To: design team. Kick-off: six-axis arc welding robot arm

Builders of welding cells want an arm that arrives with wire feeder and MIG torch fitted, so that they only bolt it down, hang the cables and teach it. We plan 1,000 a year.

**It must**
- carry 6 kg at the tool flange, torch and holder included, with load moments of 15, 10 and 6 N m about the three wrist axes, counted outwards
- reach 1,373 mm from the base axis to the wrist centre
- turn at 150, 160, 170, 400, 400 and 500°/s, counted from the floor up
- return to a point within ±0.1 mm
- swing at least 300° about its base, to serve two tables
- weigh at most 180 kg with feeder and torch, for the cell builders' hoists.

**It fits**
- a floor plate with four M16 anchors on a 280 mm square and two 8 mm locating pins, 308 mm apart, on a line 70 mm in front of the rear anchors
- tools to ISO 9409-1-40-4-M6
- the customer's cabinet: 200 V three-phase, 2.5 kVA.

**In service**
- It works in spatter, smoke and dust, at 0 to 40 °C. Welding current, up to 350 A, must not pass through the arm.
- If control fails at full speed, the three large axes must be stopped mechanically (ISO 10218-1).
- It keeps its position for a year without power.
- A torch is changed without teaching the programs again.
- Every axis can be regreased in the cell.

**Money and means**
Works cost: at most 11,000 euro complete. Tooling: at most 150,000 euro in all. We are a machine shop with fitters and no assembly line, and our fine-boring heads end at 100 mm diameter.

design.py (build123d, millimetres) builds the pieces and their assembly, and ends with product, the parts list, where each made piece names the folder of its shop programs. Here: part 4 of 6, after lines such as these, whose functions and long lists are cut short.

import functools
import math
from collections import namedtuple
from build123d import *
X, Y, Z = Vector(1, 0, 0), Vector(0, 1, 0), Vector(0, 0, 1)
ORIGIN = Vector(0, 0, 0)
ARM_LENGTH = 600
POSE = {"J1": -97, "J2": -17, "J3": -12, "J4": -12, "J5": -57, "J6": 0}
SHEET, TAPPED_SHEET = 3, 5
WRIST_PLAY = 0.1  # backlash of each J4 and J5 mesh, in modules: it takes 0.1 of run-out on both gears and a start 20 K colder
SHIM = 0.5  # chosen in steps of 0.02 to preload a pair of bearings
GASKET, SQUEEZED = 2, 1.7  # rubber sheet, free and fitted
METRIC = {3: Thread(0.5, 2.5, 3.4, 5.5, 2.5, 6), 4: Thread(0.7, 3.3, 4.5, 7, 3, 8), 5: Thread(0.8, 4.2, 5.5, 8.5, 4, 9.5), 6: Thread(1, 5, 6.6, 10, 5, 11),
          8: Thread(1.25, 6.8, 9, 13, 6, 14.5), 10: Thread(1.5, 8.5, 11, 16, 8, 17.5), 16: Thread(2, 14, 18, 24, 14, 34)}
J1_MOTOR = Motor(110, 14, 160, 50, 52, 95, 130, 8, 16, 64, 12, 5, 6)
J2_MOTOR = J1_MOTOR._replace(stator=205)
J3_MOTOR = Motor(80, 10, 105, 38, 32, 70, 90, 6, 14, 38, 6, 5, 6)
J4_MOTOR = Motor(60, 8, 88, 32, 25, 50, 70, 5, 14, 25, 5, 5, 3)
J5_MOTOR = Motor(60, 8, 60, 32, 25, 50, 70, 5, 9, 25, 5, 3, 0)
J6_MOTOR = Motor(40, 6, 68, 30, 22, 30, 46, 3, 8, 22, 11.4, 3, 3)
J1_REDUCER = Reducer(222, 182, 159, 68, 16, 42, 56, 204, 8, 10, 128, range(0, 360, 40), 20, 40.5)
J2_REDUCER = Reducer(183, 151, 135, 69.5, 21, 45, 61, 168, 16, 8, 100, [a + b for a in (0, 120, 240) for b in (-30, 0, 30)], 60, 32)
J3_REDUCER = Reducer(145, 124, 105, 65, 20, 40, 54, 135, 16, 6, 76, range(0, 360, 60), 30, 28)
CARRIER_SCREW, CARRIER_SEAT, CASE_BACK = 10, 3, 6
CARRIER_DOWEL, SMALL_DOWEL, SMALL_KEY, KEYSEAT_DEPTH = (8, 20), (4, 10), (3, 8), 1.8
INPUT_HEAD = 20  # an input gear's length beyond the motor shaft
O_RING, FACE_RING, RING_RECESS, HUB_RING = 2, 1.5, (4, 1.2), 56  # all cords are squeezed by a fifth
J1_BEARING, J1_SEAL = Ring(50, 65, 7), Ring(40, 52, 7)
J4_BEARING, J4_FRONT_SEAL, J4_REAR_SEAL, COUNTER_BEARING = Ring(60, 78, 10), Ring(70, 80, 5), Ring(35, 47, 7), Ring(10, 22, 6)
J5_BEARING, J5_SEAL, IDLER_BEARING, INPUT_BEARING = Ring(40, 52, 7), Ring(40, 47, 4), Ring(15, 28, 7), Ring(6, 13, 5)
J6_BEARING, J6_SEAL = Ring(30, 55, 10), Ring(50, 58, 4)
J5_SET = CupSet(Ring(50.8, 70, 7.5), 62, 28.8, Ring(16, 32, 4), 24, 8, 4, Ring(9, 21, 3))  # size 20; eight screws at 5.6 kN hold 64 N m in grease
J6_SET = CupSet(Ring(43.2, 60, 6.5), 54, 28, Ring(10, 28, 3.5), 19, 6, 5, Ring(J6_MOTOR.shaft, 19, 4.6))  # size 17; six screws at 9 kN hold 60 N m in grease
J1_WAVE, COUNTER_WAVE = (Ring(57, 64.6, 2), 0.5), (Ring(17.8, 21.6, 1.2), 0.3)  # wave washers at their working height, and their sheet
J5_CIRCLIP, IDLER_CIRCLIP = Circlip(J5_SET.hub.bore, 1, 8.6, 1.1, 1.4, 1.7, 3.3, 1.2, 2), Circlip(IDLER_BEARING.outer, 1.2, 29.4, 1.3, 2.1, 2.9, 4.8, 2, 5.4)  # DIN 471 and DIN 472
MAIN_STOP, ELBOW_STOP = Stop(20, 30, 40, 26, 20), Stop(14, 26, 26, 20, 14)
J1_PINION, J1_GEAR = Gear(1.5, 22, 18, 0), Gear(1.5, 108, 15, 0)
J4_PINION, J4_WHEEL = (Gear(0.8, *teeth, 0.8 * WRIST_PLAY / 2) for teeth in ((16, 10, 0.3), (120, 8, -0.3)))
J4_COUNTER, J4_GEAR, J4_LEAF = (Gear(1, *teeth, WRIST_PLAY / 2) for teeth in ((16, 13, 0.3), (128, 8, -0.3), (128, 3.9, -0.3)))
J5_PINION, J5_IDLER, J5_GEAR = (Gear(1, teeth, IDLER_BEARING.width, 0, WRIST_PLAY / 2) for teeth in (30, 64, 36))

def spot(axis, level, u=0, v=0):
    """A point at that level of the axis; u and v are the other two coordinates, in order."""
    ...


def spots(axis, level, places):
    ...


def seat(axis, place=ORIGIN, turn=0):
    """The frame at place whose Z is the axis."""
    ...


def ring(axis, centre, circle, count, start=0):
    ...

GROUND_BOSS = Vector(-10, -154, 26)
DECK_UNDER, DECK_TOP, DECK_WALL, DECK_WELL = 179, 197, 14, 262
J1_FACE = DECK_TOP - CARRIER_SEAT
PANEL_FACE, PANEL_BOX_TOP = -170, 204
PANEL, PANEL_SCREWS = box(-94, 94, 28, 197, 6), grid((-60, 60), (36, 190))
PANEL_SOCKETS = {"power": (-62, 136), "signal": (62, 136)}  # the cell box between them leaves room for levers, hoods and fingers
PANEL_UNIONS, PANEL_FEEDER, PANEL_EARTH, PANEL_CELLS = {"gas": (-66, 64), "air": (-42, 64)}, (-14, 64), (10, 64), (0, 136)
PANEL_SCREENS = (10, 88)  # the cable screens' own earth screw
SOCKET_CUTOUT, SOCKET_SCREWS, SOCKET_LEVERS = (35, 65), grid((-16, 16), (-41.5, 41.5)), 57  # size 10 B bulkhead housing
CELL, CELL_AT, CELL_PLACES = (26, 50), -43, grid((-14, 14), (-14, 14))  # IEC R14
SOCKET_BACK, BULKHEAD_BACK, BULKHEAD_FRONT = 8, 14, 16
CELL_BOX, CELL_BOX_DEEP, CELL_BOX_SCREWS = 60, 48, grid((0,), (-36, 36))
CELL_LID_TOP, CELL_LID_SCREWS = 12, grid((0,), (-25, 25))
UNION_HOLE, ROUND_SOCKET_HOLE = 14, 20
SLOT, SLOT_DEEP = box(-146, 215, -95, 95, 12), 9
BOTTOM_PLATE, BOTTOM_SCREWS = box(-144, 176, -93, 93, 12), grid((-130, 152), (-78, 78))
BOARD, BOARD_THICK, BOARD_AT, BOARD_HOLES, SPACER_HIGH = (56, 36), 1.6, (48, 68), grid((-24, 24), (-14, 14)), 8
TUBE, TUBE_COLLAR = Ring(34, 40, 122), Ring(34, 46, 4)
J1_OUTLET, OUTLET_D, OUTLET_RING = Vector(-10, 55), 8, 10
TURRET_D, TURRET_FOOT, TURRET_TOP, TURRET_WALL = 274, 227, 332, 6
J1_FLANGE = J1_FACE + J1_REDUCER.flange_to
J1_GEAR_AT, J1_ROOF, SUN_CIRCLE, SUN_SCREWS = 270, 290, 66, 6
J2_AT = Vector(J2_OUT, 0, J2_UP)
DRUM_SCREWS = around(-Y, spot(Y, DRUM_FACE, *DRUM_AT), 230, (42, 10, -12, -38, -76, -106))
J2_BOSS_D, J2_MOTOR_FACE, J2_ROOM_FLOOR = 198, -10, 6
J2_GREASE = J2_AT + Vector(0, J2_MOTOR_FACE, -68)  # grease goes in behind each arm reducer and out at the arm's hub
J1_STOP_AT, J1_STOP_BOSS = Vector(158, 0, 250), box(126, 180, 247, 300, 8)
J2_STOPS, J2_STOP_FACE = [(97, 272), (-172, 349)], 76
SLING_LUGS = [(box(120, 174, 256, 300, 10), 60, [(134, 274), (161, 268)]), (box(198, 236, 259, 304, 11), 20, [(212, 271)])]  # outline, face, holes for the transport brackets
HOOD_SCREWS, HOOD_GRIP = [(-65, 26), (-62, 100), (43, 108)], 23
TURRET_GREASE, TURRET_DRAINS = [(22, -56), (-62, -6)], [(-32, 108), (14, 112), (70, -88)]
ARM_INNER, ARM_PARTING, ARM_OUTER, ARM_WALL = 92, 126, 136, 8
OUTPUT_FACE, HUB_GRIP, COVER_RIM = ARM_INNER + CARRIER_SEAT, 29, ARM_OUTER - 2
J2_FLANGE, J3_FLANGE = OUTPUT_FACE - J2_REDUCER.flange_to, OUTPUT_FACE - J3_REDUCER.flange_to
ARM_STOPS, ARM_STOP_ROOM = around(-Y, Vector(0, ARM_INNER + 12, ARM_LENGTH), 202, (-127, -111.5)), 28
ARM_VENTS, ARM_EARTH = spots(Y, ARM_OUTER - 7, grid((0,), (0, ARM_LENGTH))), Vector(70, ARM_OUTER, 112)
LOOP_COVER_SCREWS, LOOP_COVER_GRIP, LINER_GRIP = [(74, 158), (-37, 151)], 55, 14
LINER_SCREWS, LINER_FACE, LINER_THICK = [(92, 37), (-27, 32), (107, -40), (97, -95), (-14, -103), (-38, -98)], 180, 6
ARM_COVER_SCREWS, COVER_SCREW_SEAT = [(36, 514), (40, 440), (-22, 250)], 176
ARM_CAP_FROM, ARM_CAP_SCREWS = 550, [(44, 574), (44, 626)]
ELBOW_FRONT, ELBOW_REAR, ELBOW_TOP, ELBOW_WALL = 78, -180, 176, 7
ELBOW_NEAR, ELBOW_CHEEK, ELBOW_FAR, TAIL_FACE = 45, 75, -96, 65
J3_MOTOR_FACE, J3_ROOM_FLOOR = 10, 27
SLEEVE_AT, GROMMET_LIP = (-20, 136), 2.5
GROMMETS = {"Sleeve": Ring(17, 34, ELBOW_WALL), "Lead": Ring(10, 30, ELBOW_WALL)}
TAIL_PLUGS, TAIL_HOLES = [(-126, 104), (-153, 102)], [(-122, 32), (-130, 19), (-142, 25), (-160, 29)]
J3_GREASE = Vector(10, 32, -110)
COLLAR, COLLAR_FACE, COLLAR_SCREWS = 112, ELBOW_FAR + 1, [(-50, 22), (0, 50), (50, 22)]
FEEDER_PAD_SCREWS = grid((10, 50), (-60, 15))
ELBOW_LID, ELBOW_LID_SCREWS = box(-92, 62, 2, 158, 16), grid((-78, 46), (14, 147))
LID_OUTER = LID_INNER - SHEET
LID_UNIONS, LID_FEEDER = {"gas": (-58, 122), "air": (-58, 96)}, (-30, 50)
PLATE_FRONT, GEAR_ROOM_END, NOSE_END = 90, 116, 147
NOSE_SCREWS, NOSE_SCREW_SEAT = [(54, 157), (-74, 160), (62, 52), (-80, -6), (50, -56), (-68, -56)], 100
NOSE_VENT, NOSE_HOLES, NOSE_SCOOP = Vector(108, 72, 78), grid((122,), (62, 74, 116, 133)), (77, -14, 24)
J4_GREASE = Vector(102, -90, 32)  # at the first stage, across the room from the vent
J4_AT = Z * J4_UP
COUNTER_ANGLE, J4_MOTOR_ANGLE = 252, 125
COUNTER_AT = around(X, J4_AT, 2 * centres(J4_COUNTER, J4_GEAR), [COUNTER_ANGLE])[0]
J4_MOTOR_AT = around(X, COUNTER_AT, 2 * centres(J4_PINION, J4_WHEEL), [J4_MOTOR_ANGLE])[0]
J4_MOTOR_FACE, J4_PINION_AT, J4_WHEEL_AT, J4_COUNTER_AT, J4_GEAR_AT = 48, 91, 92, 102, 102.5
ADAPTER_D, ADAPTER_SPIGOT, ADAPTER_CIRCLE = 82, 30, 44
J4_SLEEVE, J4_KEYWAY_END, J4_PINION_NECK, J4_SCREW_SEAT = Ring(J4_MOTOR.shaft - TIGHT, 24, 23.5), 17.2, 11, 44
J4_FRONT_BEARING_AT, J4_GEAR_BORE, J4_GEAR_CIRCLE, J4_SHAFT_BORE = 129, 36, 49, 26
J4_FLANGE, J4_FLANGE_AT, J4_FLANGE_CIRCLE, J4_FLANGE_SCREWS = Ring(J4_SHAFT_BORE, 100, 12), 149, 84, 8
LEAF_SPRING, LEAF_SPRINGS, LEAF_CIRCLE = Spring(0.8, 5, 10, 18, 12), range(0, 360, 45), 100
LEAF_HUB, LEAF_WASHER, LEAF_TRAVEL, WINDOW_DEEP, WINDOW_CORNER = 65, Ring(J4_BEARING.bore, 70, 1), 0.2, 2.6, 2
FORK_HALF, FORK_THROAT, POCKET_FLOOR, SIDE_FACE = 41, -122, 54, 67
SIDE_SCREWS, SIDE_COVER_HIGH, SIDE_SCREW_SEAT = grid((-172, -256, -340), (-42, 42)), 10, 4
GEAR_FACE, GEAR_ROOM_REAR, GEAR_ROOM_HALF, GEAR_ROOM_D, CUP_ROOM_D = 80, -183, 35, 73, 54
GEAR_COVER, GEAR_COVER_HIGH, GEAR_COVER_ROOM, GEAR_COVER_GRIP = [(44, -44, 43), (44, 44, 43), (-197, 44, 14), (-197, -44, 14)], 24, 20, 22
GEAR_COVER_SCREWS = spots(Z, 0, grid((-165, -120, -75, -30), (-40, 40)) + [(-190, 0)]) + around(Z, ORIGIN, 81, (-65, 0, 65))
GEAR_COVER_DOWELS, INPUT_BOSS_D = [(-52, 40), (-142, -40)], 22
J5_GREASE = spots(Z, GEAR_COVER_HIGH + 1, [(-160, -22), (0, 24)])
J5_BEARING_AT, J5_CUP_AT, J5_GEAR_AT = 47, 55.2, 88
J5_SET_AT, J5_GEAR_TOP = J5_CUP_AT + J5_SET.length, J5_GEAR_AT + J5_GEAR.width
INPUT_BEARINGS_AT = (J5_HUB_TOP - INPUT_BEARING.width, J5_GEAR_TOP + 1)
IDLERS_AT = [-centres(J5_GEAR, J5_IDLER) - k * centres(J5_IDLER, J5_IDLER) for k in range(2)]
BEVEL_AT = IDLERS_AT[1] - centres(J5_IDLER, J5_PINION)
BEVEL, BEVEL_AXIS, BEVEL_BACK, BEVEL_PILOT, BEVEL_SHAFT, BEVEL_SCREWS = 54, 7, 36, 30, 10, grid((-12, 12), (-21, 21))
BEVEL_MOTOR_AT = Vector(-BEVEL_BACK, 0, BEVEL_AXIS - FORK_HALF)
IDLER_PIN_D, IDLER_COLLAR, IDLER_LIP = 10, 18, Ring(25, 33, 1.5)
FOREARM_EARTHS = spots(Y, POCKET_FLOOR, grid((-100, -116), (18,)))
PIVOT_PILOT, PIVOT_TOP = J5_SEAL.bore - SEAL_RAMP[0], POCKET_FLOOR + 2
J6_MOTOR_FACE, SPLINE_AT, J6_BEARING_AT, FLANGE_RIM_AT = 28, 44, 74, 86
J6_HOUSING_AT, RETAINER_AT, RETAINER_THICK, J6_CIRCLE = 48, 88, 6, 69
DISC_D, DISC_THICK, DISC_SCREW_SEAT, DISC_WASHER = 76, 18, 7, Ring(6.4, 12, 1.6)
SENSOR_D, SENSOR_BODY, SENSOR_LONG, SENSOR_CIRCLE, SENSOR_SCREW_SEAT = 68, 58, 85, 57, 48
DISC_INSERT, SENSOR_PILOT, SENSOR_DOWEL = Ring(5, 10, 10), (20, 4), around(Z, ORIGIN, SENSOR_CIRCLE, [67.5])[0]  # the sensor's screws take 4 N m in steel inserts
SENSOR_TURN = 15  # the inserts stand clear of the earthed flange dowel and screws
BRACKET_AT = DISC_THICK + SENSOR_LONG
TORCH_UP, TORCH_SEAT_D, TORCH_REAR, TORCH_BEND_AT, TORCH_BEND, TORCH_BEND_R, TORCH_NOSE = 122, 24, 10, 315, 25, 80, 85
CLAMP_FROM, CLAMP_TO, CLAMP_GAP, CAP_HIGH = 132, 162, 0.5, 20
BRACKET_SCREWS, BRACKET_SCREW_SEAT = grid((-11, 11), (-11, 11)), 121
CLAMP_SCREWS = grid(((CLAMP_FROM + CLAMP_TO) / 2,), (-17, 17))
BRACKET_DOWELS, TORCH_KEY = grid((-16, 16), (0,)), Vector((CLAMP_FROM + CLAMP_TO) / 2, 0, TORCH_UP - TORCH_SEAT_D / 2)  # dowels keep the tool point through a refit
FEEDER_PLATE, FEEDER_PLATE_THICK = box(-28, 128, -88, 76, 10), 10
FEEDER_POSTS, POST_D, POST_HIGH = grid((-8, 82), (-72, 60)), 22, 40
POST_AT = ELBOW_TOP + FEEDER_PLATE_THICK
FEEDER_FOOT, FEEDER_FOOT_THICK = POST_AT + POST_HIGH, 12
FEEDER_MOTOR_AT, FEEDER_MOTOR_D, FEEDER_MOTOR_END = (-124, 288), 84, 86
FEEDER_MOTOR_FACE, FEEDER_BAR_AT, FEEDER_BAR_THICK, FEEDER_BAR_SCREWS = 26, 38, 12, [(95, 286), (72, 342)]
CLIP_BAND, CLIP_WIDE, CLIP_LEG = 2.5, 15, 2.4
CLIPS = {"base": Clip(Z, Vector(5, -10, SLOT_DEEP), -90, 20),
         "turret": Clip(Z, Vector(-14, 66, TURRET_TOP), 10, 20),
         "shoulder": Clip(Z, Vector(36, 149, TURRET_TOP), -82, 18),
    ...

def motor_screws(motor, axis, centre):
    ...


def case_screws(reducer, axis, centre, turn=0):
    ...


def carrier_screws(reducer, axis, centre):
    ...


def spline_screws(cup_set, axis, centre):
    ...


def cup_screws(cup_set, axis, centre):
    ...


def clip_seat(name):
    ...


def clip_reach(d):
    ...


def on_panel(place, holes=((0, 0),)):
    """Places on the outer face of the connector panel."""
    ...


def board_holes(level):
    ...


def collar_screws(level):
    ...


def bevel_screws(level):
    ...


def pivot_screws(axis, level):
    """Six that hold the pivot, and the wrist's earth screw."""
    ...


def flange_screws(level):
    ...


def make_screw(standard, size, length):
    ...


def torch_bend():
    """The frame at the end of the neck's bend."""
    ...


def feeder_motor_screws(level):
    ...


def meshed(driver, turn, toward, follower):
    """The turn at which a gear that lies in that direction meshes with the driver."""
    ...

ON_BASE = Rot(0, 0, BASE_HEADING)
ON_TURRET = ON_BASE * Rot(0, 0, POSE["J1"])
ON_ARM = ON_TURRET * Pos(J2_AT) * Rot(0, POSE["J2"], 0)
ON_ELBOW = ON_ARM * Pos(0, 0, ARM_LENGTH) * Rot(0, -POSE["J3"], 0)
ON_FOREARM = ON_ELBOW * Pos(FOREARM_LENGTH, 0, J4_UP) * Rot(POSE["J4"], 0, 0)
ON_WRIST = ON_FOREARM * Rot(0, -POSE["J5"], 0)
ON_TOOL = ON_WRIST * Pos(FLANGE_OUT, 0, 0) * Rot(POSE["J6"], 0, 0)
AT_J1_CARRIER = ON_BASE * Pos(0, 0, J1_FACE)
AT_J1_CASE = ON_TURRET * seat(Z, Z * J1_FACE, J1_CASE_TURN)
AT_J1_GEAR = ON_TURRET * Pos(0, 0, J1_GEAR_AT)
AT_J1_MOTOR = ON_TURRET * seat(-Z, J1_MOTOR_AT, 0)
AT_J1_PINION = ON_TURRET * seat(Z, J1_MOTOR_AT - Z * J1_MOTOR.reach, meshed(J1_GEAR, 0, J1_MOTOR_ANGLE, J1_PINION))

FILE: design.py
AT_J1_BEARINGS = [ON_TURRET * Pos(0, 0, z) for z in (J1_FACE + J1_REDUCER.length - J1_BEARING.width, J1_ROOF)]
AT_J2_CASE = ON_TURRET * seat(-Y, J2_AT + Y * OUTPUT_FACE)
AT_J2_CARRIER = ON_ARM * seat(-Y, Y * OUTPUT_FACE)
AT_J2_MOTOR = ON_TURRET * seat(Y, J2_AT + Y * J2_MOTOR_FACE, -90)
AT_J3_CASE = ON_ELBOW * seat(-Y, Y * OUTPUT_FACE)
AT_J3_CARRIER = ON_ARM * seat(-Y, Vector(0, OUTPUT_FACE, ARM_LENGTH))
AT_J3_MOTOR = ON_ELBOW * seat(Y, Y * J3_MOTOR_FACE, 180)
ON_J4_SHAFT = ON_ELBOW * seat(X, J4_AT, POSE["J4"])
COUNTER_TURN = meshed(J4_GEAR, POSE["J4"], COUNTER_ANGLE, J4_COUNTER)
ON_COUNTER = ON_ELBOW * seat(X, COUNTER_AT, COUNTER_TURN)
AT_J4_MOTOR = ON_ELBOW * seat(X, J4_MOTOR_AT + X * J4_MOTOR_FACE, 90)
AT_J4_ROTOR = ON_ELBOW * seat(X, J4_MOTOR_AT + X * J4_MOTOR_FACE, meshed(J4_WHEEL, COUNTER_TURN, J4_MOTOR_ANGLE, J4_PINION))
AT_J4_BEARINGS = [ON_J4_SHAFT * Pos(0, 0, x) for x in (GEAR_ROOM_END, J4_FRONT_BEARING_AT)]
AT_LEAF = ON_J4_SHAFT * Pos(0, 0, J4_GEAR_AT + J4_GEAR.width)
LEAF_TURN = math.degrees(WRIST_PLAY / J4_LEAF.teeth)
AT_LEAF_SPRINGS = [AT_LEAF * Rot(0, 0, angle) * seat(Y, X * LEAF_CIRCLE / 2) for angle in LEAF_SPRINGS]
AT_COUNTER_BEARINGS = [ON_COUNTER * Pos(0, 0, x) for x in (PLATE_FRONT - COUNTER_BEARING.width, GEAR_ROOM_END)]
ON_J5_GEAR, ON_J5_HUB, ON_J5_PIVOT = ON_FOREARM * seat(-Y), ON_WRIST * seat(-Y), ON_WRIST * seat(Y)
AT_J5_SPLINE, AT_J5_CUP = (link * seat(Y, -Y * J5_SET_AT) for link in (ON_FOREARM, ON_WRIST))
AT_INPUT_BEARINGS = [ON_J5_GEAR * Pos(0, 0, level) for level in INPUT_BEARINGS_AT]
IDLER_TURNS = [meshed(J5_GEAR, 0, 180, J5_IDLER)]
IDLER_TURNS += [meshed(J5_IDLER, IDLER_TURNS[0], 180, J5_IDLER)]
ON_IDLERS = [ON_FOREARM * seat(-Y, X * x, turn) for x, turn in zip(IDLERS_AT, IDLER_TURNS)]
ON_IDLER_PINS = [ON_FOREARM * seat(-Y, X * x) for x in IDLERS_AT]
AT_IDLER_BEARINGS = [place * Pos(0, 0, J5_GEAR_AT) for place in ON_IDLERS]
AT_J5_BEARINGS = [place * Pos(0, 0, J5_BEARING_AT) for place in (ON_J5_HUB, ON_J5_PIVOT)]
AT_BEVEL = ON_FOREARM * seat(-Y, Vector(BEVEL_AT, -FORK_HALF, 0))
AT_BEVEL_OUTPUT = AT_BEVEL * Rot(0, 0, meshed(J5_IDLER, IDLER_TURNS[1], 180, J5_PINION))
AT_J5_PINION = AT_BEVEL_OUTPUT * Pos(0, 0, J5_GEAR_AT - FORK_HALF)
AT_J5_MOTOR = ON_FOREARM * seat(X, Vector(BEVEL_AT - BEVEL_BACK, -BEVEL_AXIS, 0))
AT_SIDE_COVER, AT_GEAR_COVER = ON_FOREARM * seat(Y, Y * SIDE_FACE), ON_FOREARM * seat(-Y, -Y * GEAR_FACE)
ON_J6_CASE, ON_J6_FLANGE = ON_WRIST * seat(X), ON_WRIST * seat(X, turn=POSE["J6"])
AT_J6_MOTOR = ON_J6_CASE * Pos(0, 0, J6_MOTOR_FACE)
AT_J6_SPLINE, AT_J6_CUP = (link * Pos(0, 0, SPLINE_AT) for link in (ON_J6_CASE, ON_J6_FLANGE))
AT_DISC = ON_TOOL * seat(X)
ON_TORCH = ON_TOOL * seat(X, Z * TORCH_UP)
AT_NOZZLE = ON_TORCH * torch_bend()
AT_TORCH_DOWELS = [AT_DISC * Pos(SENSOR_DOWEL + Z * DISC_THICK), *[ON_TOOL * seat(X, p) for p in spots(X, BRACKET_AT, BRACKET_DOWELS)], ON_TOOL * Pos(TORCH_KEY)]
AT_COLLARS = [ON_ELBOW * seat(-Y, Y * (COLLAR_FACE - SQUEEZED), turn) for turn in (0, 180)]
AT_MAIN_STOPS = [ON_TURRET * seat(-Z, J1_STOP_AT), *[ON_TURRET * seat(Y, p) for p in spots(Y, J2_STOP_FACE, J2_STOPS)]]
AT_ELBOW_STOPS = [ON_ARM * seat(-Y, p) for p in ARM_STOPS]
CARRIERS = [(AT_J1_CARRIER, J1_REDUCER), (AT_J2_CARRIER, J2_REDUCER), (AT_J3_CARRIER, J3_REDUCER)]
AT_SOCKETS = [ON_BASE * seat(-X, on_panel(place)[0]) for place in PANEL_SOCKETS.values()]
AT_CELL_BOX = ON_BASE * seat(-X, on_panel(PANEL_CELLS)[0])
AT_UNIONS = [ON_BASE * seat(-X, on_panel(place)[0]) for place in PANEL_UNIONS.values()] + [ON_ELBOW * seat(-X, p) for p in spots(X, LID_OUTER, LID_UNIONS.values())]
AT_FEEDER_SOCKETS = [ON_BASE * seat(-X, on_panel(PANEL_FEEDER)[0]), ON_ELBOW * seat(-X, spot(X, LID_OUTER, *LID_FEEDER))]
AT_UNION_NUTS = [at * Pos(0, 0, -sheet) for at, sheet in zip(AT_UNIONS, (TAPPED_SHEET, TAPPED_SHEET, SHEET, SHEET))]
AT_SOCKET_NUTS = [at * Pos(0, 0, -sheet) for at, sheet in zip(AT_FEEDER_SOCKETS, (TAPPED_SHEET, SHEET))]
AT_EARTHS = [ON_BASE * seat(X, spot(X, PANEL_FACE, *PANEL_EARTH)), ON_ARM * seat(Y, ARM_EARTH), ON_BASE * seat(X, spot(X, PANEL_FACE, *PANEL_SCREENS)),
             *[ON_FOREARM * seat(Y, p) for p in FOREARM_EARTHS]]
AT_WRIST_EARTH = ON_J5_PIVOT * Pos(pivot_screws(Z, PIVOT_TOP)[-1])
AT_GROMMETS = [ON_ELBOW * seat(Y, spot(Y, y, *SLEEVE_AT)) for y in (ELBOW_NEAR - ELBOW_WALL, ELBOW_FAR)]
IN_RECESS, HALF_IN = Pos(0, 0, RING_RECESS[1] / 2), Pos(0, 0, -SMALL_DOWEL[1] / 2)
CLIP_LINKS = {"base": ON_BASE, "turret": ON_TURRET, "shoulder": ON_TURRET, "arm low": ON_ARM, "arm high": ON_ARM, "elbow": ON_ELBOW, "motors": ON_TURRET,
              "forearm": ON_FOREARM, "pocket": ON_FOREARM, "feeder": ON_ELBOW}
AT_CLIPS = {name: link * clip_seat(name) for name, link in CLIP_LINKS.items()}


def seats(frame, axis, places):
    return [frame * seat(axis, place) for place in places]


def on_motor(frame, motor):
    return seats(frame, -Z, motor_screws(motor, Z, -Z * motor.flange))


def on_case(frame, reducer):
    return seats(frame, -Z, case_screws(reducer, Z, Z * reducer.flange_from))


def on_carrier(frame, reducer, grip):
    return seats(frame, -Z, carrier_screws(reducer, Z, -Z * grip))


def on_spline(frame, cup_set):
    return seats(frame, -Z, spline_screws(cup_set, Z, ORIGIN))


def on_cup(frame, cup_set):
    return seats(frame, -Z, cup_screws(cup_set, Z, Z * (cup_set.length - cup_set.boss.width)))


GREASE_PORTS = [seats(ON_TURRET, Z, spots(Z, TURRET_TOP, TURRET_GREASE)),  # inlet and vent of J1 to J5, of which J1's only lets air out; the strain wave sets are packed when they are built
                [ON_TURRET * seat(-Y, J2_GREASE), ON_ARM * seat(Y, ARM_VENTS[0])], [ON_ELBOW * seat(-Z, J3_GREASE), ON_ARM * seat(Y, ARM_VENTS[1])],
                [ON_ELBOW * seat(-Y, J4_GREASE), ON_ELBOW * seat(Y, NOSE_VENT)], seats(AT_GEAR_COVER, Z, J5_GREASE)]
# Cap screws are class 12.9. Screws go in with thread locker, nipples and plugs with thread sealant; they are plain threads here
CAP, BUTTON, HEXAGON, HEADLESS = "ISO4762", "ISO7380", "ISO4017", "ISO4026"
SCREWS = {
    "Ground bolt": (HEXAGON, 10, 20, seats(ON_BASE, Z, [GROUND_BOSS])),
    "Bottom plate screw": (BUTTON, 5, 12, seats(ON_BASE, -Z, spots(Z, SLOT_DEEP - TAPPED_SHEET, BOTTOM_SCREWS))),
    "Board screw": (CAP, 3, 6, seats(ON_BASE, X, board_holes(PANEL_FACE + SPACER_HIGH + BOARD_THICK))),
    "Panel screw": (CAP, 5, 12, seats(ON_BASE, -X, on_panel((0, 0), PANEL_SCREWS))),
    "Socket screw": (CAP, 4, 8, [p for at in AT_SOCKETS for p in seats(at, Z, spots(Z, 4, SOCKET_SCREWS))] + seats(AT_CELL_BOX, Z, spots(Z, 4, CELL_BOX_SCREWS))),
    "Cell lid screw": (CAP, 3, 12, seats(AT_CELL_BOX, Z, spots(Z, CELL_LID_TOP, CELL_LID_SCREWS))),
    "Earth screw": (CAP, 5, 8, [at * Pos(0, 0, 1) for at in AT_EARTHS]),
    "J1 carrier screw": (CAP, 10, 30, on_carrier(AT_J1_CARRIER, J1_REDUCER, J1_FACE - DECK_UNDER)),
    "J1 case screw": (CAP, 10, 40, on_case(AT_J1_CASE, J1_REDUCER)),
    "Centre gear screw": (CAP, 5, 16, seats(AT_J1_GEAR, Z, ring(Z, Z * 9, SUN_CIRCLE, SUN_SCREWS))),
    "J1 pinion screw": (CAP, 6, 16, seats(AT_J1_PINION, -Z, [-Z * 1.6])),
    "J1 motor screw": (CAP, 8, 25, on_motor(AT_J1_MOTOR, J1_MOTOR)),
    "J2 motor screw": (CAP, 8, 25, on_motor(AT_J2_MOTOR, J2_MOTOR)),
    "J2 case screw": (CAP, 8, 40, on_case(AT_J2_CASE, J2_REDUCER)),
    "J2 carrier screw": (CAP, 10, 45, on_carrier(AT_J2_CARRIER, J2_REDUCER, HUB_GRIP)),
    "Input gear screw": (CAP, 6, 30, [at * Pos(0, 0, motor.reach + INPUT_HEAD) for at, motor in ((AT_J2_MOTOR, J2_MOTOR), (AT_J3_MOTOR, J3_MOTOR))]),
    "Drum screw": (CAP, 5, 10, seats(ON_TURRET, Y, [p + Y * SHEET for p in DRUM_SCREWS])),
    "Hood screw": (CAP, 5, 30, seats(ON_TURRET, Z, spots(Z, TURRET_TOP + HOOD_GRIP, HOOD_SCREWS))),
    "Blanking screw": (CAP, 10, 12, [p for _, face, holes in SLING_LUGS for p in seats(ON_TURRET, Y, spots(Y, face, holes))]),
    "Tail screw": (CAP, 10, 16, seats(ON_ELBOW, Y, spots(Y, TAIL_FACE - 1, TAIL_PLUGS))),
    "Clip screw": (CAP, 5, 8, [at * Pos(clip_reach(CLIPS[name].d), 0, CLIP_LEG) for name, at in AT_CLIPS.items()]),
    "Loop cover screw": (CAP, 6, 65, seats(ON_ARM, Y, spots(Y, ARM_OUTER + LOOP_COVER_GRIP, LOOP_COVER_SCREWS))),
    "Liner screw": (CAP, 5, 20, seats(ON_ARM, Y, spots(Y, LINER_FACE + LINER_GRIP, LINER_SCREWS))),
    "Arm cover screw": (CAP, 6, 50, seats(ON_ARM, Y, spots(Y, COVER_SCREW_SEAT, ARM_COVER_SCREWS + ARM_CAP_SCREWS))),
    "J3 case screw": (CAP, 6, 35, on_case(AT_J3_CASE, J3_REDUCER)),
    "J3 carrier screw": (CAP, 10, 45, on_carrier(AT_J3_CARRIER, J3_REDUCER, HUB_GRIP)),
    "J3 motor screw": (CAP, 6, 20, on_motor(AT_J3_MOTOR, J3_MOTOR)),
    "Collar screw": (CAP, 4, 12, seats(ON_ELBOW, -Y, collar_screws(COLLAR_FACE - SQUEEZED - SHEET))),
    "Lid screw": (CAP, 5, 12, seats(ON_ELBOW, -X, spots(X, LID_OUTER, ELBOW_LID_SCREWS))),
    "J4 motor screw": (CAP, 5, 16, on_motor(AT_J4_MOTOR, J4_MOTOR)),
    "J4 pinion screw": (CAP, J4_MOTOR.end_screw, 30, [AT_J4_ROTOR * Pos(0, 0, J4_MOTOR.collar + J4_SCREW_SEAT)]),
    "Adapter screw": (CAP, 5, 16, seats(ON_ELBOW, X, ring(X, J4_MOTOR_AT + X * (PLATE_FRONT - 6), ADAPTER_CIRCLE, 4))),
    "Nose screw": (CAP, 6, 35, seats(ON_ELBOW, X, spots(X, NOSE_SCREW_SEAT, NOSE_SCREWS))),
    "J4 gear screw": (CAP, 5, 16, seats(ON_J4_SHAFT, -Z, ring(Z, Z * (J4_GEAR_AT + 6), J4_GEAR_CIRCLE, 6))),
    "Forearm screw": (CAP, 6, 20, seats(ON_J4_SHAFT, -Z, ring(Z, Z * (J4_FLANGE_AT + 6), J4_FLANGE_CIRCLE, J4_FLANGE_SCREWS))),
    "Bevel screw": (CAP, 5, 16, seats(ON_FOREARM, -Y, bevel_screws(5 - POCKET_FLOOR))),
    "J5 motor screw": (CAP, 5, 16, on_motor(AT_J5_MOTOR, J5_MOTOR)),
    "J5 pinion screw": (BUTTON, 4, 8, [AT_J5_PINION * Pos(0, 0, J5_PINION.width + 1)]),
    "Idler screw": (BUTTON, 4, 8, [at * Pos(0, 0, J5_GEAR_TOP + 1) for at in ON_IDLER_PINS]),
    "J5 cup screw": (CAP, J5_SET.cup_screw, 30, on_cup(AT_J5_CUP, J5_SET)),
    "J5 spline screw": (CAP, 3, 16, on_spline(AT_J5_SPLINE, J5_SET)),
    "Pivot screw": (CAP, 3, 25, seats(ON_J5_PIVOT, Z, pivot_screws(Z, PIVOT_TOP)[:-1])),
    "Wrist earth screw": (CAP, 3, 25, [AT_WRIST_EARTH * Pos(0, 0, 0.5)]),
    "Side cover screw": (CAP, 5, 12, seats(AT_SIDE_COVER, Z, spots(Z, SIDE_SCREW_SEAT, SIDE_SCREWS))),
    "Gear cover screw": (CAP, 3, 30, seats(AT_GEAR_COVER, Z, [p + Z * GEAR_COVER_GRIP for p in GEAR_COVER_SCREWS])),
    "J6 motor screw": (CAP, 3, 12, on_motor(AT_J6_MOTOR, J6_MOTOR)),
    "J6 hub screw": (CAP, 3, 8, [AT_J6_SPLINE * Pos(0, 0, J6_SET.spline.width + 1)]),
    "Spline screw": (CAP, 3, 12, on_spline(AT_J6_SPLINE, J6_SET)),
    "Cup screw": (CAP, J6_SET.cup_screw, 12, on_cup(AT_J6_CUP, J6_SET)),
    "J6 housing screw": (CAP, 4, 70, seats(ON_J6_CASE, Z, ring(Z, Z * (RETAINER_AT + RETAINER_THICK), J6_CIRCLE, 6, 30))),
    "Disc screw": (CAP, 6, 16, seats(AT_DISC, Z, flange_screws(DISC_SCREW_SEAT + DISC_WASHER.width))),
    "Sensor screw": (CAP, 5, 60, seats(AT_DISC, Z, ring(Z, Z * (DISC_THICK + SENSOR_SCREW_SEAT), SENSOR_CIRCLE, 4, SENSOR_TURN))),
    "Bracket screw": (CAP, 6, 30, seats(ON_TOOL, X, spots(X, BRACKET_SCREW_SEAT, BRACKET_SCREWS))),
    "Clamp screw": (CAP, 5, 30, seats(ON_TOOL, Z, spots(Z, TORCH_UP + CLAMP_GAP + CAP_HIGH, CLAMP_SCREWS))),
    "Feeder plate screw": (CAP, 8, 25, seats(ON_ELBOW, Z, spots(Z, POST_AT, FEEDER_PAD_SCREWS))),
    "Feeder motor screw": (CAP, 5, 65, seats(ON_ELBOW, Y, feeder_motor_screws(FEEDER_MOTOR_END - 5))),
    "Feeder bar screw": (CAP, 5, 20, seats(ON_ELBOW, Y, spots(Y, FEEDER_BAR_AT + FEEDER_BAR_THICK, FEEDER_BAR_SCREWS))),
    "Feeder screw": (CAP, 8, 25, seats(ON_ELBOW, Z, spots(Z, FEEDER_FOOT + FEEDER_FOOT_THICK, FEEDER_POSTS))),
}


def screws(name):
    return [place * make_screw(*SCREWS[name][:3]) for place in SCREWS[name][3]]


def each(places, piece):
    return [place * piece for place in places]


# ================================================================ parts list
YELLOW, GEAR_STEEL, CAST_ALUMINIUM, ALUMINIUM = "#f2c200 paint", "case-hardening steel 16MnCr5", "aluminium A356", "aluminium 6061-T6"  # the foundry hardens A356 to T6
MADE = {
    ("cast iron", YELLOW): ["Base"],
    ("ductile iron", YELLOW): ["Turret"],
    (CAST_ALUMINIUM, YELLOW): ["Turret hood", "Upper arm", "Loop cover", "Arm cover", "Arm cap", "Elbow housing", "Elbow nose", "Forearm", "Forearm cover", "Gear cover", "Wrist housing"],
    ("mild steel S235", YELLOW): ["Drum plate", "Elbow lid", "Motor collar"],
    ("structural steel S355", "blackened steel"): ["Main stop pin", "Elbow stop pin"],
    ("rubber NBR", "black rubber"): ["Lid gasket", "Collar gasket"],
    ("foam", "black rubber"): ["Forearm gasket"],
    ("mild steel S235", "black paint"): ["Bottom plate", "Connector panel"],
    ("aluminium 5052-H32", "black paint"): ["Feeder plate"],
    ("stainless steel 304", "stainless steel"): ["J6 clamp disc"],
    ("aluminium 5052-H32", "aluminium"): ["Loop liner"],
    (GEAR_STEEL, "steel"): ["J1 centre gear", "J1 pinion", "J4 gear", "J4 leaf gear", "J4 countershaft", "J4 wheel", "J4 pinion", "J5 pinion", "J5 idler", "J5 gear"],
    ("steel C45", "blackened steel"): ["Cable tube", "Idler pin", "J5 hub", "J5 pivot"],
    ("alloy steel 42CrMo4", "blackened steel"): ["J4 shaft", "Tool flange"],
    (ALUMINIUM, YELLOW): ["J4 gear plate", "J6 motor plate"],
    (ALUMINIUM, "black paint"): ["J6 housing", "J6 retainer"],
    (ALUMINIUM, "aluminium"): ["J4 motor adapter", "Torch bracket", "Torch clamp"],
    ("phenolic laminate", "black plastic"): ["Insulating disc"],
    ("FR4", "green plastic"): ["Backup board"],
}


def unit(name, finish, grams, material="steel", threads=()):
    return {"bought": name, "finish": finish, "material": material, "grams": grams, "threads": list(threads)}


def threads(size, places, reach, male=False, pitch=0):
    return [{"male": male, "d": size, "pitch": pitch or METRIC[size].pitch, "from": place, "to": place + reach} for place in places]


def motor_pieces(name, motor, rating, grams):
    title = f"AC servo motor {rating}, 200 V, flange {motor.square}, with shaft seal, 24 V brake and absolute encoder"
    end = threads(motor.end_screw, [Z * motor.reach], -Z * 3 * motor.end_screw) if motor.end_screw else []
    return {f"{name} stator": unit(title, "black paint", 0.58 * grams), f"{name} rotor": unit(title, "steel", 0.22 * grams, threads=end),
            f"{name} brake": unit(title, "#222222 paint", 0.16 * grams), f"{name} encoder": unit(title, "#b01c20 plastic", 0.04 * grams, "PA6-GF30")}


def reducer_pieces(name, reducer, title, grams, input_threads=()):
    return {f"{name} case": unit(title, "blackened steel", 0.35 * grams), f"{name} input": unit(title, "steel", 0.03 * grams, threads=input_threads),
            f"{name} carrier": unit(title, "steel", 0.62 * grams, threads=threads(CARRIER_SCREW, carrier_screws(reducer, Z, ORIGIN), Z * 20))}


def bearing_pieces(name, kind, size, grams):
    title = f"{kind} {size.bore} x {size.outer} x {size.width}"
    return {f"{name} {race}": unit(title, "ground steel", grams / 2, "bearing steel") for race in ("outer", "inner")}


def bulkhead_pieces(name, title, d, grams):
    return {name: unit(title, "nickel", grams, "brass", threads(d, [ORIGIN], -Z * BULKHEAD_BACK, True, 1)),
            f"{name} nut": unit(f"lock nut M{d}x1", "nickel", 4, "brass", threads(d, [ORIGIN], -Z * 4, pitch=1))}


BEVEL_UNIT, STRAIN_WAVE = "spiral bevel gearbox 54 with long output neck, 1 to 1, 3 N m, backlash 10 arcmin", "strain wave reducer 60 mm with 8 mm hub, 50 to 1, 16 N m"
J5_STRAIN_WAVE = "strain wave reducer 70 mm with 9 mm hub, 50 to 1, 25 N m"
TORCH, FEEDER, CELL_HOLDER = "robot MIG torch 350 A, air-cooled, 25 degree neck", "four-roll wire feeder 42 V 100 W", "panel battery box 4 x C, 6 V, with lid and leads"
PIECES = {
    **{name: {"folder": name.lower().replace(" ", "_"), "material": material, "finish": finish} for (material, finish), names in MADE.items() for name in names},
    **motor_pieces("J1 motor", J1_MOTOR, "1.0 kW 3 N m", 6600),
    **motor_pieces("J2 motor", J2_MOTOR, "1.4 kW 5 N m", 8200),
    **motor_pieces("J3 motor", J3_MOTOR, "600 W 1.6 N m", 3100),
    **motor_pieces("J4 motor", J4_MOTOR, "400 W 1.27 N m", 1700),
    **motor_pieces("J5 motor", J5_MOTOR, "200 W 0.64 N m", 1300),
    **motor_pieces("J6 motor", J6_MOTOR, "100 W 0.32 N m", 700),
    **reducer_pieces("J1 reducer", J1_REDUCER, "hollow cycloidal reducer 50C, 32.54 to 1, 490 N m, with main bearings for a moment of 1764 N m", 14600, threads(5, ring(Z, Z * (J1_GEAR_AT - J1_FACE), SUN_CIRCLE, SUN_SCREWS), -Z * 6.5)),
    **reducer_pieces("J2 reducer", J2_REDUCER, "cycloidal reducer 60N, 145.6 to 1, 600 N m, with main bearings", 8900),
    **reducer_pieces("J3 reducer", J3_REDUCER, "cycloidal reducer 20E, 141 to 1, 167 N m, with main bearings", 4800),

    "Bevel case": unit(BEVEL_UNIT, "aluminium", 530, "aluminium", threads(5, spots(Z, 0, BEVEL_SCREWS), -Z * 10) + threads(5, motor_screws(J5_MOTOR, X, BEVEL_MOTOR_AT), X * 10)),
    "Bevel output": unit(BEVEL_UNIT, "steel", 230, threads=threads(4, [Z * (J5_GEAR_AT - FORK_HALF + J5_PINION.width)], -Z * 10)),
    "Bevel input": unit(BEVEL_UNIT, "steel", 30),
    "Circular spline": unit(STRAIN_WAVE, "grey steel", 75, "cast iron"),
    "Flexspline": unit(STRAIN_WAVE, "bright steel", 30),
    "Wave generator": unit(STRAIN_WAVE, "bright steel", 45),
    "J5 circular spline": unit(J5_STRAIN_WAVE, "grey steel", 130, "cast iron"),
    "J5 flexspline": unit(J5_STRAIN_WAVE, "bright steel", 56),
    "J5 wave generator": unit(J5_STRAIN_WAVE, "bright steel", 84),
    **bearing_pieces("J1 bearing", "thin section ball bearing", J1_BEARING, 52),
    **bearing_pieces("J4 bearing", "angular contact ball bearing", J4_BEARING, 105),
    **bearing_pieces("Counter bearing", "deep groove ball bearing 6900 C3,", COUNTER_BEARING, 10),
    **bearing_pieces("Idler bearing", "deep groove ball bearing 6902 C3,", IDLER_BEARING, 16),
    **bearing_pieces("Input bearing", "deep groove ball bearing 686 C3,", INPUT_BEARING, 3),
    **bearing_pieces("J5 bearing", "sealed thin section ball bearing", J5_BEARING, 34),
    **bearing_pieces("J6 bearing", "crossed roller bearing", J6_BEARING, 120),
    **{name: unit(f"rotary shaft seal {size.bore} x {size.outer} x {size.width}, NBR", "black rubber", size.bore * size.width // 20, "rubber NBR")
       for name, size in (("J1 lip seal", J1_SEAL), ("J4 front seal", J4_FRONT_SEAL), ("J4 rear seal", J4_REAR_SEAL), ("J5 lip seal", J5_SEAL), ("J6 lip seal", J6_SEAL))},
    **{f"{name} O-ring": unit(f"O-ring NBR {bore} x {O_RING}", "black rubber", 2, "rubber NBR")
       for name, bore in (("Tube", TUBE.outer), ("J1", J1_REDUCER.body_d - 4), ("J2", J2_REDUCER.body_d - 4), ("J3", J3_REDUCER.body_d - 4))},
    **{f"{name} O-ring": unit(f"O-ring NBR {bore} x {FACE_RING}", "black rubber", 0.5, "rubber NBR")
       for name, bore in (("Main pilot", J1_MOTOR.pilot), ("J3 pilot", J3_MOTOR.pilot), ("J4 pilot", J4_MOTOR.pilot), ("J6 pilot", J6_MOTOR.pilot), ("Hub", HUB_RING), ("Outlet", OUTLET_RING))},
    **{f"{name} grommet": unit(f"split cable grommet, bore {size.bore}, for a {size.outer} mm hole in a {size.width} mm wall", "black rubber", size.outer // 3, "rubber NBR") for name, size in GROMMETS.items()},
    "Scissor spring": {"bought": f"compression spring {LEAF_SPRING.wire} x {LEAF_SPRING.d}, free length {LEAF_SPRING.free}, 7 N/mm, ground ends", "material": "spring steel", "flexible": True},
    "Leaf washer": unit("hardened thrust washer {} x {} x {}".format(*LEAF_WASHER), "bright steel", 8),
    **{f"{name} wave washer": {"bought": f"wave spring washer {size.outer} x {size.bore} x {sheet}, {newtons} N at {size.width} high", "material": "spring steel", "flexible": True}
       for name, (size, sheet), newtons in (("J1", J1_WAVE, 120), ("Counter", COUNTER_WAVE, 30))},
    **{f"{name} shim": unit(f"precision shim ring {size.bore} x {size.bore + 4} x {SHIM}", "bright steel", 1) for name, size in (("J4", J4_BEARING), ("J5", J5_BEARING), ("J6", J6_BEARING))},
    "Grease nipple": unit("short cone grease nipple M6", "zinc steel", 3, threads=threads(6, [ORIGIN], -Z * 5.5, True)),
    "Vent plug": {"bought": "ISO4762 M6x6", "finish": "blackened steel"},
    "Drain plug": {"bought": "ISO4026 M10x10", "finish": "blackened steel"},
    **{name: unit(f"urethane buffer sleeve {stop.d} x {stop.sleeve_d} x {stop.sleeve_long}, 90 Shore A", "#3a2a10 rubber", stop.d // 4, "polyurethane rubber")
       for name, stop in (("Stop buffer", MAIN_STOP), ("Elbow buffer", ELBOW_STOP))},
    "Carrier dowel": {"bought": "ISO2338 8x20"},
    **{f"{name} dowel": {"bought": "ISO2338 4x10"} for name in ("J5", "Gear cover", "Torch")},
    "Cover pin": {"bought": "ISO2338 4x12"},
    "Disc insert": unit("steel threaded insert M5 in M10 x 10", "zinc steel", 4, threads=threads(DISC_INSERT.outer, [ORIGIN], Z * DISC_INSERT.width, True) + threads(DISC_INSERT.bore, [ORIGIN], Z * DISC_INSERT.width)),
    **{f"{axis} carrier washer": unit("hardened washer 10.5 x 22 x 3, 45 HRC", "blackened steel", 7) for axis in ("J2", "J3")},
    "Nose dowel": {"bought": "ISO2338 6x30"},
    "Flange dowel": {"bought": "ISO2338 6x12"},
    **{f"{axis} key": unit("parallel key DIN6885 A 3 x 3 x 8", "steel", 0.5) for axis in ("J4", "J5")},
    **{name: unit(f"{kind} {size.d} x {size.thick}, groove {size.groove} x {size.slot}", "blackened spring steel", grams, "spring steel") | {"flexible": True}
       for name, kind, size, grams in (("J5 circlip", "shaft circlip DIN 471", J5_CIRCLIP, 0.35), ("Idler circlip", "bore circlip DIN 472", IDLER_CIRCLIP, 1.8))},
    "J1 pinion washer": unit("shaft end washer 6.4 x 22 x 1.6", "blackened steel", 4),
    **{name: unit(f"shaft end washer 4.3 x {d} x 1", "blackened steel", 1) for name, d in (("J5 pinion washer", 15), ("Idler washer", IDLER_COLLAR))},
    "J6 hub washer": unit("shaft end washer 3.2 x 14 x 1", "blackened steel", 1),
    "Earth washer": {"bought": "ISO7089 M5"},
    "Wrist earth washer": {"bought": "ISO7089 M3"},
    "Disc washer": {"bought": "ISO7089 M6"},
    "Board spacer": unit("hexagon standoff M3 x 8, male and female", "nickel", 2, "brass", threads(3, [ORIGIN], -Z * 5, True) + threads(3, [Z * SPACER_HIGH], -Z * 6)),
    **{f"{name} clip": unit(f"P-clip {CLIPS[place].d} mm, rubber-lined steel, M5", "zinc steel", 2 + CLIPS[place].d // 2) for name, place in (("Large", "base"), ("Middle", "shoulder"), ("Small", "motors"), ("Forearm", "forearm"), ("Pocket", "pocket"), ("Feeder", "feeder"))},
    "Power socket": unit("heavy-duty bulkhead socket with locking levers, 42 crimp contacts, 250 V 10 A", "grey paint", 150, "aluminium"),
    "Signal socket": unit("heavy-duty bulkhead socket with locking levers, 42 crimp contacts, screened", "grey paint", 150, "aluminium"),
    "Cell box": unit(CELL_HOLDER, "black plastic", 60, "ABS", threads(3, spots(Z, CELL_AT + CELL[1], CELL_LID_SCREWS), -Z * 9)),
    "Cell box lid": unit(CELL_HOLDER, "black plastic", 15, "ABS"),
    "Cell": unit("alkaline cell LR14, 1.5 V", "nickel", 66),
    **bulkhead_pieces("Hose union", "push-in bulkhead union for 6 mm hose, M14x1", UNION_HOLE, 20),
    **bulkhead_pieces("Feeder socket", "circular panel socket, 7 contacts, 5 A, M20x1, with a latching header behind", ROUND_SOCKET_HOLE, 30),
    "Collision sensor": unit("robot torch collision sensor 68, 24 V switch", "aluminium", 750, "aluminium", threads(6, spots(Z, SENSOR_LONG, BRACKET_SCREWS), -Z * 13)),
    "Torch body": unit(TORCH, "chrome", 380, "brass"),
    "Torch sleeve": unit(TORCH, "black plastic", 90, "PA6-GF30"),
    "Torch gland": unit(TORCH, "chrome", 120, "brass"),
    "Torch neck": unit(TORCH, "chrome", 260, "copper"),
    "Gas diffuser": unit(TORCH, "brass", 50, "brass"),
    "Gas nozzle": unit(TORCH, "copper", 90, "copper"),
    "Contact tip": unit(TORCH, "copper", 15, "copper"),
    "Feeder post": unit("stand-off insulator M8 x 40, male and female", "#55585c plastic", 45, "PA6-GF30",
                        threads(8, [ORIGIN], Z * (0.5 - FEEDER_PLATE_THICK), True) + threads(8, [Z * POST_HIGH], -Z * 15)),
    "Feeder case": unit(FEEDER, "#1c1c20 plastic", 3300, "PA6-GF30", threads(5, feeder_motor_screws(FEEDER_MOTOR_FACE) + spots(Y, FEEDER_BAR_AT, FEEDER_BAR_SCREWS), -Y * 12)),
    "Feeder motor": unit(FEEDER, "#85858c paint", 2100),
    "Feeder lid": unit(FEEDER, "aluminium", 250, "aluminium"),
    "Feeder bar": unit(FEEDER, "copper", 200, "copper"),
    **{name: {"bought": f"{standard} M{size}x{length}", "finish": "blackened steel"} for name, (standard, size, length, _) in SCREWS.items()},
}
PIECES["Ground bolt"].update(finish="zinc steel")

COPIES = {"Main stop pin": 3, "Stop buffer": 3, "Elbow stop pin": 2, "Elbow buffer": 2, "Motor collar": 2, "Collar gasket": 2, "Idler washer": 2,
          "Scissor spring": len(LEAF_SPRINGS), "Gear cover dowel": len(GEAR_COVER_DOWELS), "Torch dowel": len(AT_TORCH_DOWELS), "Disc insert": 4,
          "J2 carrier washer": len(J2_REDUCER.out_angles), "J3 carrier washer": len(J3_REDUCER.out_angles),
          "J5 idler": 2, "Idler circlip": 2, "Idler pin": 2, "Nose dowel": 2, "Disc washer": 4, "Board spacer": 4, "Cell": 4, "Feeder post": 4,
          "Main pilot O-ring": 2, "Hub O-ring": 2, "J5 lip seal": 2,
          **{f"{name} bearing {race}": 2 for name in ("J1", "J4", "Counter", "Idler", "Input", "J5") for race in ("outer", "inner")}, **{name: len(row[3]) for name, row in SCREWS.items()}}
CLIP_COPIES = dict(zip(CLIPS, [f"{size} clip-{k + 1}" for size, count in (("Large", 2), ("Middle", 4), ("Small", 1), ("Forearm", 1), ("Pocket", 1), ("Feeder", 1)) for k in range(count)]))


def copies(names):
    """The copies in a list of names; a name without a number stands for all of its copies."""
    return [copy for name in names.split(", ") for copy in ([f"{name}-{k + 1}" for k in range(COPIES.get(name, 1))] if name in PIECES else [name])]


def point(frame, *place):
    return (frame * Pos(*place)).position


def way(frame, direction):
    return (point(frame, direction) - frame.position).normalized()


# ================================================================ mechanism
def motor_frame(axis):
    return f"{axis} motor stator, {axis} motor brake, {axis} motor encoder"


BODIES = {
    "base": "Base",
    "turret": f"Turret, Drum plate, Drum screw, Turret hood, Hood screw, {motor_frame('J1')}, J1 motor screw, {motor_frame('J2')}, J2 motor screw, J1 reducer case, J1 case screw, "
              "J2 reducer case, J2 case screw, J1 bearing outer-2, J1 lip seal, J1 O-ring, J2 O-ring, Main pilot O-ring, Grease nipple-1, Grease nipple-2, Vent plug-1, J1 wave washer, Main stop pin, "
              "Stop buffer, Blanking screw, Large clip-2, Middle clip-1, Small clip, Clip screw-2, Clip screw-3, Clip screw-7",
    "upper arm": "Upper arm, Loop cover, Loop cover screw, Loop liner, Liner screw, Arm cover, Arm cap, Arm cover screw, J2 reducer carrier, J2 carrier screw, J3 reducer carrier, "
                 "J3 carrier screw, Hub O-ring, J2 carrier washer, J3 carrier washer, Carrier dowel-2, Carrier dowel-3, Vent plug-2, Vent plug-3, Elbow stop pin, Elbow buffer, Middle clip-2, Middle clip-3, "
                 "Clip screw-4, Clip screw-5, Earth washer-2, Earth screw-2",
    "elbow": f"Elbow housing, Elbow lid, Lid gasket, Lid screw, Motor collar, Collar gasket, Collar screw, {motor_frame('J3')}, J3 motor screw, J3 reducer case, J3 case screw, J3 O-ring, J3 pilot O-ring, "
             f"{motor_frame('J4')}, J4 motor screw, J4 motor adapter, Adapter screw, J4 gear plate, Elbow nose, Nose screw, Nose dowel, J4 bearing outer, Counter bearing outer, Counter wave washer, "
             "J4 front seal, J4 rear seal, J4 pilot O-ring, Sleeve grommet, Lead grommet, Grease nipple-3, Grease nipple-4, Vent plug-4, Middle clip-4, Clip screw-6, Hose union-3, Hose union-4, Hose union nut-3, "
             "Hose union nut-4, Feeder socket-2, Feeder socket nut-2, Feeder plate, Feeder plate screw, Feeder post, Feeder screw, Feeder case, Feeder motor, Feeder lid, Feeder bar, "
             "Feeder motor screw, Feeder bar screw, Feeder clip, Clip screw-10, Tail screw",
    "forearm": f"Forearm, Forearm screw, J4 shaft, J4 gear, J4 gear screw, J4 bearing inner, J4 shim, Forearm cover, Side cover screw, {motor_frame('J5')}, J5 motor screw, Bevel case, "
               "Bevel screw, Idler pin, Idler bearing inner, J5 bearing outer, J5 lip seal, Forearm clip, Clip screw-8, Flange dowel-2, "
               "Idler washer, Idler screw, Gear cover, Gear cover screw, Gear cover dowel, Grease nipple-5, Vent plug-5, J4 leaf gear, Scissor spring, Leaf washer, Forearm gasket, Cover pin, "
               "J5 circular spline, J5 spline screw, Input bearing outer-2, Pocket clip, Clip screw-9, Earth washer-4, Earth washer-5, Earth screw-4, Earth screw-5",
    "wrist": f"Wrist housing, J5 hub, J5 flexspline, J5 cup screw, J5 pivot, Pivot screw, J5 bearing inner, J5 shim, {motor_frame('J6')}, J6 motor screw, J6 motor plate, J6 housing, J6 retainer, "
             "J6 housing screw, Circular spline, Spline screw, J6 bearing outer, J6 lip seal, J6 pilot O-ring, J5 dowel, Input bearing outer-1, Wrist earth washer, Wrist earth screw",
    "tool": "Tool flange, J6 bearing inner, J6 shim, J6 clamp disc, Flexspline, Cup screw, Flange dowel-1, Insulating disc, Disc insert, Disc washer, Disc screw, Collision sensor, Sensor screw, "
            "Torch bracket, Bracket screw, Torch dowel, Torch clamp, Clamp screw, Torch body, Torch sleeve, Torch gland, Torch neck, Gas diffuser, Gas nozzle, Contact tip",
    "J1 centre gear": "J1 centre gear, Centre gear screw, J1 reducer input, J1 bearing inner",
    "J1 rotor": "J1 motor rotor, J1 pinion, J1 pinion washer, J1 pinion screw",
    "J2 rotor": "J2 motor rotor, J2 reducer input, Input gear screw-1",
    "J3 rotor": "J3 motor rotor, J3 reducer input, Input gear screw-2",
    "J4 countershaft": "J4 countershaft, J4 wheel, J4 key, Counter bearing inner",
    "J4 rotor": "J4 motor rotor, J4 pinion, J4 pinion screw",
    "J5 gear": "J5 gear, J5 key, J5 wave generator, J5 circlip, Input bearing inner",
    "J5 front idler": "J5 idler-1, Idler bearing outer-1, Idler circlip-1",
    "J5 rear idler": "J5 idler-2, Idler bearing outer-2, Idler circlip-2",
    "J5 pinion": "Bevel output, J5 pinion, J5 pinion washer, J5 pinion screw",
    "J5 rotor": "J5 motor rotor, Bevel input",
    "J6 rotor": "J6 motor rotor, Wave generator, J6 hub washer, J6 hub screw",
}
AXES = {"J1": ("base", "turret", ON_BASE * Pos(0, 0, J1_FLANGE)), "J2": ("turret", "upper arm", ON_ARM * seat(Y, Y * J2_FLANGE)),
        "J3": ("upper arm", "elbow", ON_ELBOW * seat(-Y, Y * J3_FLANGE)), "J4": ("elbow", "forearm", AT_J4_BEARINGS[1]),
        "J5": ("forearm", "wrist", ON_J5_HUB), "J6": ("wrist", "tool", ON_J6_CASE * Pos(0, 0, J6_BEARING_AT))}
J1_RATIO, J2_RATIO, J3_RATIO, J5_RATIO, J6_RATIO = 32.54, 145.6, 141, 50, 50
Shaft = namedtuple("Shaft", "on frame follows ratio between unit", defaults=(False,))
SHAFTS = {
    "J1 centre gear": Shaft("turret", AT_J1_GEAR, "J1", -J1_RATIO, "J1 reducer input, J1 reducer carrier", True),  # the carrier stands, so the case turns against the input
    "J1 rotor": Shaft("turret", AT_J1_PINION, "J1 centre gear", -J1_GEAR.teeth / J1_PINION.teeth, "J1 pinion, J1 centre gear"),
    "J2 rotor": Shaft("turret", AT_J2_MOTOR, "J2", J2_RATIO, "J2 reducer input, J2 reducer carrier", True),
    "J3 rotor": Shaft("elbow", AT_J3_MOTOR, "J3", J3_RATIO, "J3 reducer input, J3 reducer carrier", True),
    "J4 countershaft": Shaft("elbow", AT_COUNTER_BEARINGS[0], "J4", -J4_GEAR.teeth / J4_COUNTER.teeth, "J4 countershaft, J4 gear"),
    "J4 rotor": Shaft("elbow", AT_J4_ROTOR, "J4 countershaft", -J4_WHEEL.teeth / J4_PINION.teeth, "J4 pinion, J4 wheel"),
    "J5 gear": Shaft("forearm", AT_INPUT_BEARINGS[1], "J5", -J5_RATIO, "J5 wave generator, J5 flexspline", True),
    "J5 front idler": Shaft("forearm", AT_IDLER_BEARINGS[0], "J5 gear", -J5_GEAR.teeth / J5_IDLER.teeth, "J5 idler-1, J5 gear"),
    "J5 rear idler": Shaft("forearm", AT_IDLER_BEARINGS[1], "J5 front idler", -1, "J5 idler-2, J5 idler-1"),
    "J5 pinion": Shaft("forearm", AT_BEVEL, "J5 rear idler", -J5_IDLER.teeth / J5_PINION.teeth, "J5 pinion, J5 idler-2"),
    "J5 rotor": Shaft("forearm", AT_J5_MOTOR, "J5 pinion", 1, "Bevel input, Bevel output", True),
    "J6 rotor": Shaft("wrist", AT_J6_MOTOR, "J6", -J6_RATIO, "Wave generator, Flexspline", True),
}
RATINGS = {"J1": (360, 900, 150), "J2": (580, 1000, 160), "J3": (167, 412, 170), "J4": (40, 80, 400), "J5": (22, 30, 400), "J6": (11, 33, 500)}  # N m rated and peak, degrees a second; a current limit holds J2 to its peak, for the waist bearing's sake
PRESSED = ["Cable tube, Base", "J1 bearing inner-1, J1 reducer input", "J1 bearing inner-2, J1 centre gear", "J1 lip seal, Turret",
           *[f"Carrier dowel-{k}, J{k} reducer carrier" for k in (1, 2, 3)], "Flange dowel-2, Forearm", "J5 dowel, Wrist housing", "J4 pinion, J4 motor rotor", "J5 pinion, Bevel output",
           "J4 front seal, Elbow nose", "J4 rear seal, J4 gear plate", "J4 wheel, J4 countershaft", "Counter bearing inner-1, J4 countershaft", "Counter bearing outer-2, Elbow nose",
           "J6 bearing outer, J6 housing", "J6 bearing inner, Tool flange", "J6 lip seal, J6 retainer", "Flange dowel-1, Tool flange", "J5 wave generator, J5 gear",
           "Cover pin, Forearm", *[f"Torch dowel-{k}, Collision sensor" for k in (1, 2, 3)], "Torch dowel-4, Torch bracket",
           *[pair.format(k) for k in (1, 2, 3) for pair in ("Main stop pin-{0}, Turret", "Stop buffer-{0}, Main stop pin-{0}")],
           *[pair.format(k) for k in (1, 2) for pair in (
               "J4 bearing outer-{0}, Elbow nose", "J5 lip seal-{0}, Forearm", "Nose dowel-{0}, Elbow housing", "Elbow stop pin-{0}, Upper arm", "Elbow buffer-{0}, Elbow stop pin-{0}",
               "J5 bearing outer-{0}, Forearm", "Idler pin-{0}, Forearm", "Gear cover dowel-{0}, Forearm", "Input bearing inner-{0}, J5 gear", "Idler bearing outer-{0}, J5 idler-{0}")]]


def hinge(name, on, moves, frame, **more):
    return {"name": name, "type": "hinge", "on": on, "moves": moves, "at": frame.position, "axis": way(frame, Z), **more}


# ================================================================ order of assembly
def fit(frame, side, travel, *stages):
    """One step for each stage, all from the same side."""
    return [{"put": copies(names), "from": way(frame, side), "travel": travel} for names in stages]


def aside(name, first, *steps):
    return [{"group": name, "steps": [{"put": copies(first)}, *sum(steps, [])]}]


def whole_motor(axis):
    return f"{motor_frame(axis)}, {axis} motor rotor"


def bearing(name, k=1):
    return f"{name} bearing outer-{k}, {name} bearing inner-{k}"


def steer(frame, moves, *stages):
    """The same along several moves, from the place outward."""
    return [{"put": copies(names), "path": [way(frame, move) * move.length for move in moves]} for names in stages]


def clip_with_screw(name):
    return CLIP_COPIES[name], f"Clip screw-{list(CLIPS).index(name) + 1}"


def clipped(*names):
    return [step for name in names for step in fit(AT_CLIPS[name], Z, 80, *clip_with_screw(name))]


ORDER = sum([
    # waist
    aside("J1 sun", "J1 reducer input", fit(ON_TURRET, Z, 30, "J1 centre gear", "Centre gear screw", bearing("J1", 2)), fit(ON_TURRET, -Z, 30, bearing("J1", 1))),
    aside("J1 reducer", "J1 reducer case, J1 reducer carrier", fit(AT_J1_CASE, Z, 20, "J1 O-ring"), fit(AT_J1_CASE, -Z, 20, "Tube O-ring", "Carrier dowel-1")),
    aside("turret", "Turret", fit(ON_TURRET, -Z, 100, "J1 lip seal", "J1 wave washer", "@J1 sun", "@J1 reducer", "J1 case screw", "Main stop pin-1", "Stop buffer-1")),
    [{"put": copies("Base")}],
    fit(ON_BASE, Z, 230, "Ground bolt", "Cable tube", "Outlet O-ring", "@turret"),
    fit(ON_BASE, Y, 30, "Drain plug"),
    fit(ON_BASE, -Z, 240, "J1 carrier screw"),
    aside("J1 motor", whole_motor("J1"), fit(AT_J1_MOTOR, Z, 70, "Main pilot O-ring-1", "J1 pinion", "J1 pinion washer", "J1 pinion screw")),
    clipped("turret", "shoulder", "motors"),
    fit(ON_TURRET, Z, 300, "Grease nipple-1, Vent plug-1", "@J1 motor", "J1 motor screw"),
    # shoulder
    aside("J2 reducer", "J2 reducer case, J2 reducer carrier", fit(AT_J2_CASE, Z, 30, "J2 O-ring"), fit(AT_J2_CASE, -Z, 20, "Carrier dowel-2")),
    aside("J2 motor", whole_motor("J2"), fit(AT_J2_MOTOR, Z, 70, "Main pilot O-ring-2", "J2 reducer input", "Input gear screw-1")),
    fit(ON_TURRET, Y, 100, "@J2 reducer", "J2 case screw", "Drum plate", "Drum screw", "Main stop pin-2, Main stop pin-3", "Stop buffer-2, Stop buffer-3", "Blanking screw"),
    fit(ON_TURRET, -Y, 330, "Grease nipple-2", "@J2 motor", "J2 motor screw"),
    aside("upper arm", "Upper arm", fit(ON_ARM, -Y, 50, "Hub O-ring", "Elbow stop pin", "Elbow buffer"), fit(ON_ARM, Y, 20, "Vent plug-2, Vent plug-3")),
    fit(ON_ARM, Y, 100, "@upper arm", "J2 carrier washer", "J2 carrier screw"),
    # elbow
    aside("J3 reducer", "J3 reducer case, J3 reducer carrier", fit(AT_J3_CASE, Z, 30, "J3 O-ring"), fit(AT_J3_CASE, -Z, 20, "Carrier dowel-3")),
    aside("J3 motor", whole_motor("J3"), fit(AT_J3_MOTOR, Z, 50, "J3 pilot O-ring", "J3 reducer input", "Input gear screw-2")),
    aside("J4 motor", whole_motor("J4"), fit(AT_J4_ROTOR, Z, 40, "J4 pilot O-ring", "J4 pinion", "J4 pinion screw"), fit(AT_J4_MOTOR, Z, 60, "J4 motor adapter"),
          fit(AT_J4_MOTOR, -Z, 170, "J4 motor screw")),
    aside("countershaft", "J4 countershaft", fit(ON_COUNTER, X, 10, "J4 key"), fit(ON_COUNTER, -Z, 30, "J4 wheel", bearing("Counter", 1))),
    aside("J4 drive", "J4 gear plate", fit(ON_ELBOW, -X, 40, "@J4 motor"), fit(ON_ELBOW, X, 40, "Adapter screw", "J4 rear seal", "Counter wave washer", "@countershaft")),
    aside("elbow", "Elbow housing", fit(ON_ELBOW, Y, 80, "@J3 reducer", "J3 case screw", "Tail screw", "Sleeve grommet"), fit(ON_ELBOW, -Z, 30, "Grease nipple-3"),
          fit(ON_ELBOW, -Y, 200, "@J3 motor", "J3 motor screw", "Lead grommet"),
          *[steer(at, [Z * 1.5, Y * 70], f"Collar gasket-{k}", f"Motor collar-{k}") for k, at in enumerate(AT_COLLARS, 1)],
          fit(ON_ELBOW, -Y, 100, "Collar screw"), fit(ON_ELBOW, X, 200, "Nose dowel", "@J4 drive")),
    # wrist
    aside("J6 retainer", "J6 retainer", fit(ON_WRIST, X, 20, "J6 lip seal")),
    aside("J6 output", "Tool flange", fit(ON_TOOL, X, 20, "Flange dowel-1"), fit(ON_WRIST, -X, 50, "@J6 retainer", "J6 shim", bearing("J6"), "J6 clamp disc", "Flexspline", "Cup screw")),
    aside("J6 head", "J6 housing", fit(ON_WRIST, -X, 30, "Circular spline", "Spline screw"), fit(ON_WRIST, X, 60, "@J6 output")),
    aside("J6 drive", "J6 motor plate", fit(ON_WRIST, -X, 140, "J6 pilot O-ring", whole_motor("J6"), "J6 motor screw"), fit(ON_WRIST, X, 30, "Wave generator", "J6 hub washer", "J6 hub screw")),
    aside("wrist", "Wrist housing", fit(ON_WRIST, X, 140, "@J6 drive", "@J6 head", "J6 housing screw")),
    # forearm
    aside("J5 drive", whole_motor("J5"), fit(AT_J5_MOTOR, Z, 40, "Bevel case, Bevel input, Bevel output"), fit(AT_J5_MOTOR, -Z, 140, "J5 motor screw")),
    *[aside(f"idler {k}", f"J5 idler-{k}", fit(ON_FOREARM, -Y, 40, bearing("Idler", k), f"Idler circlip-{k}")) for k in (1, 2)],
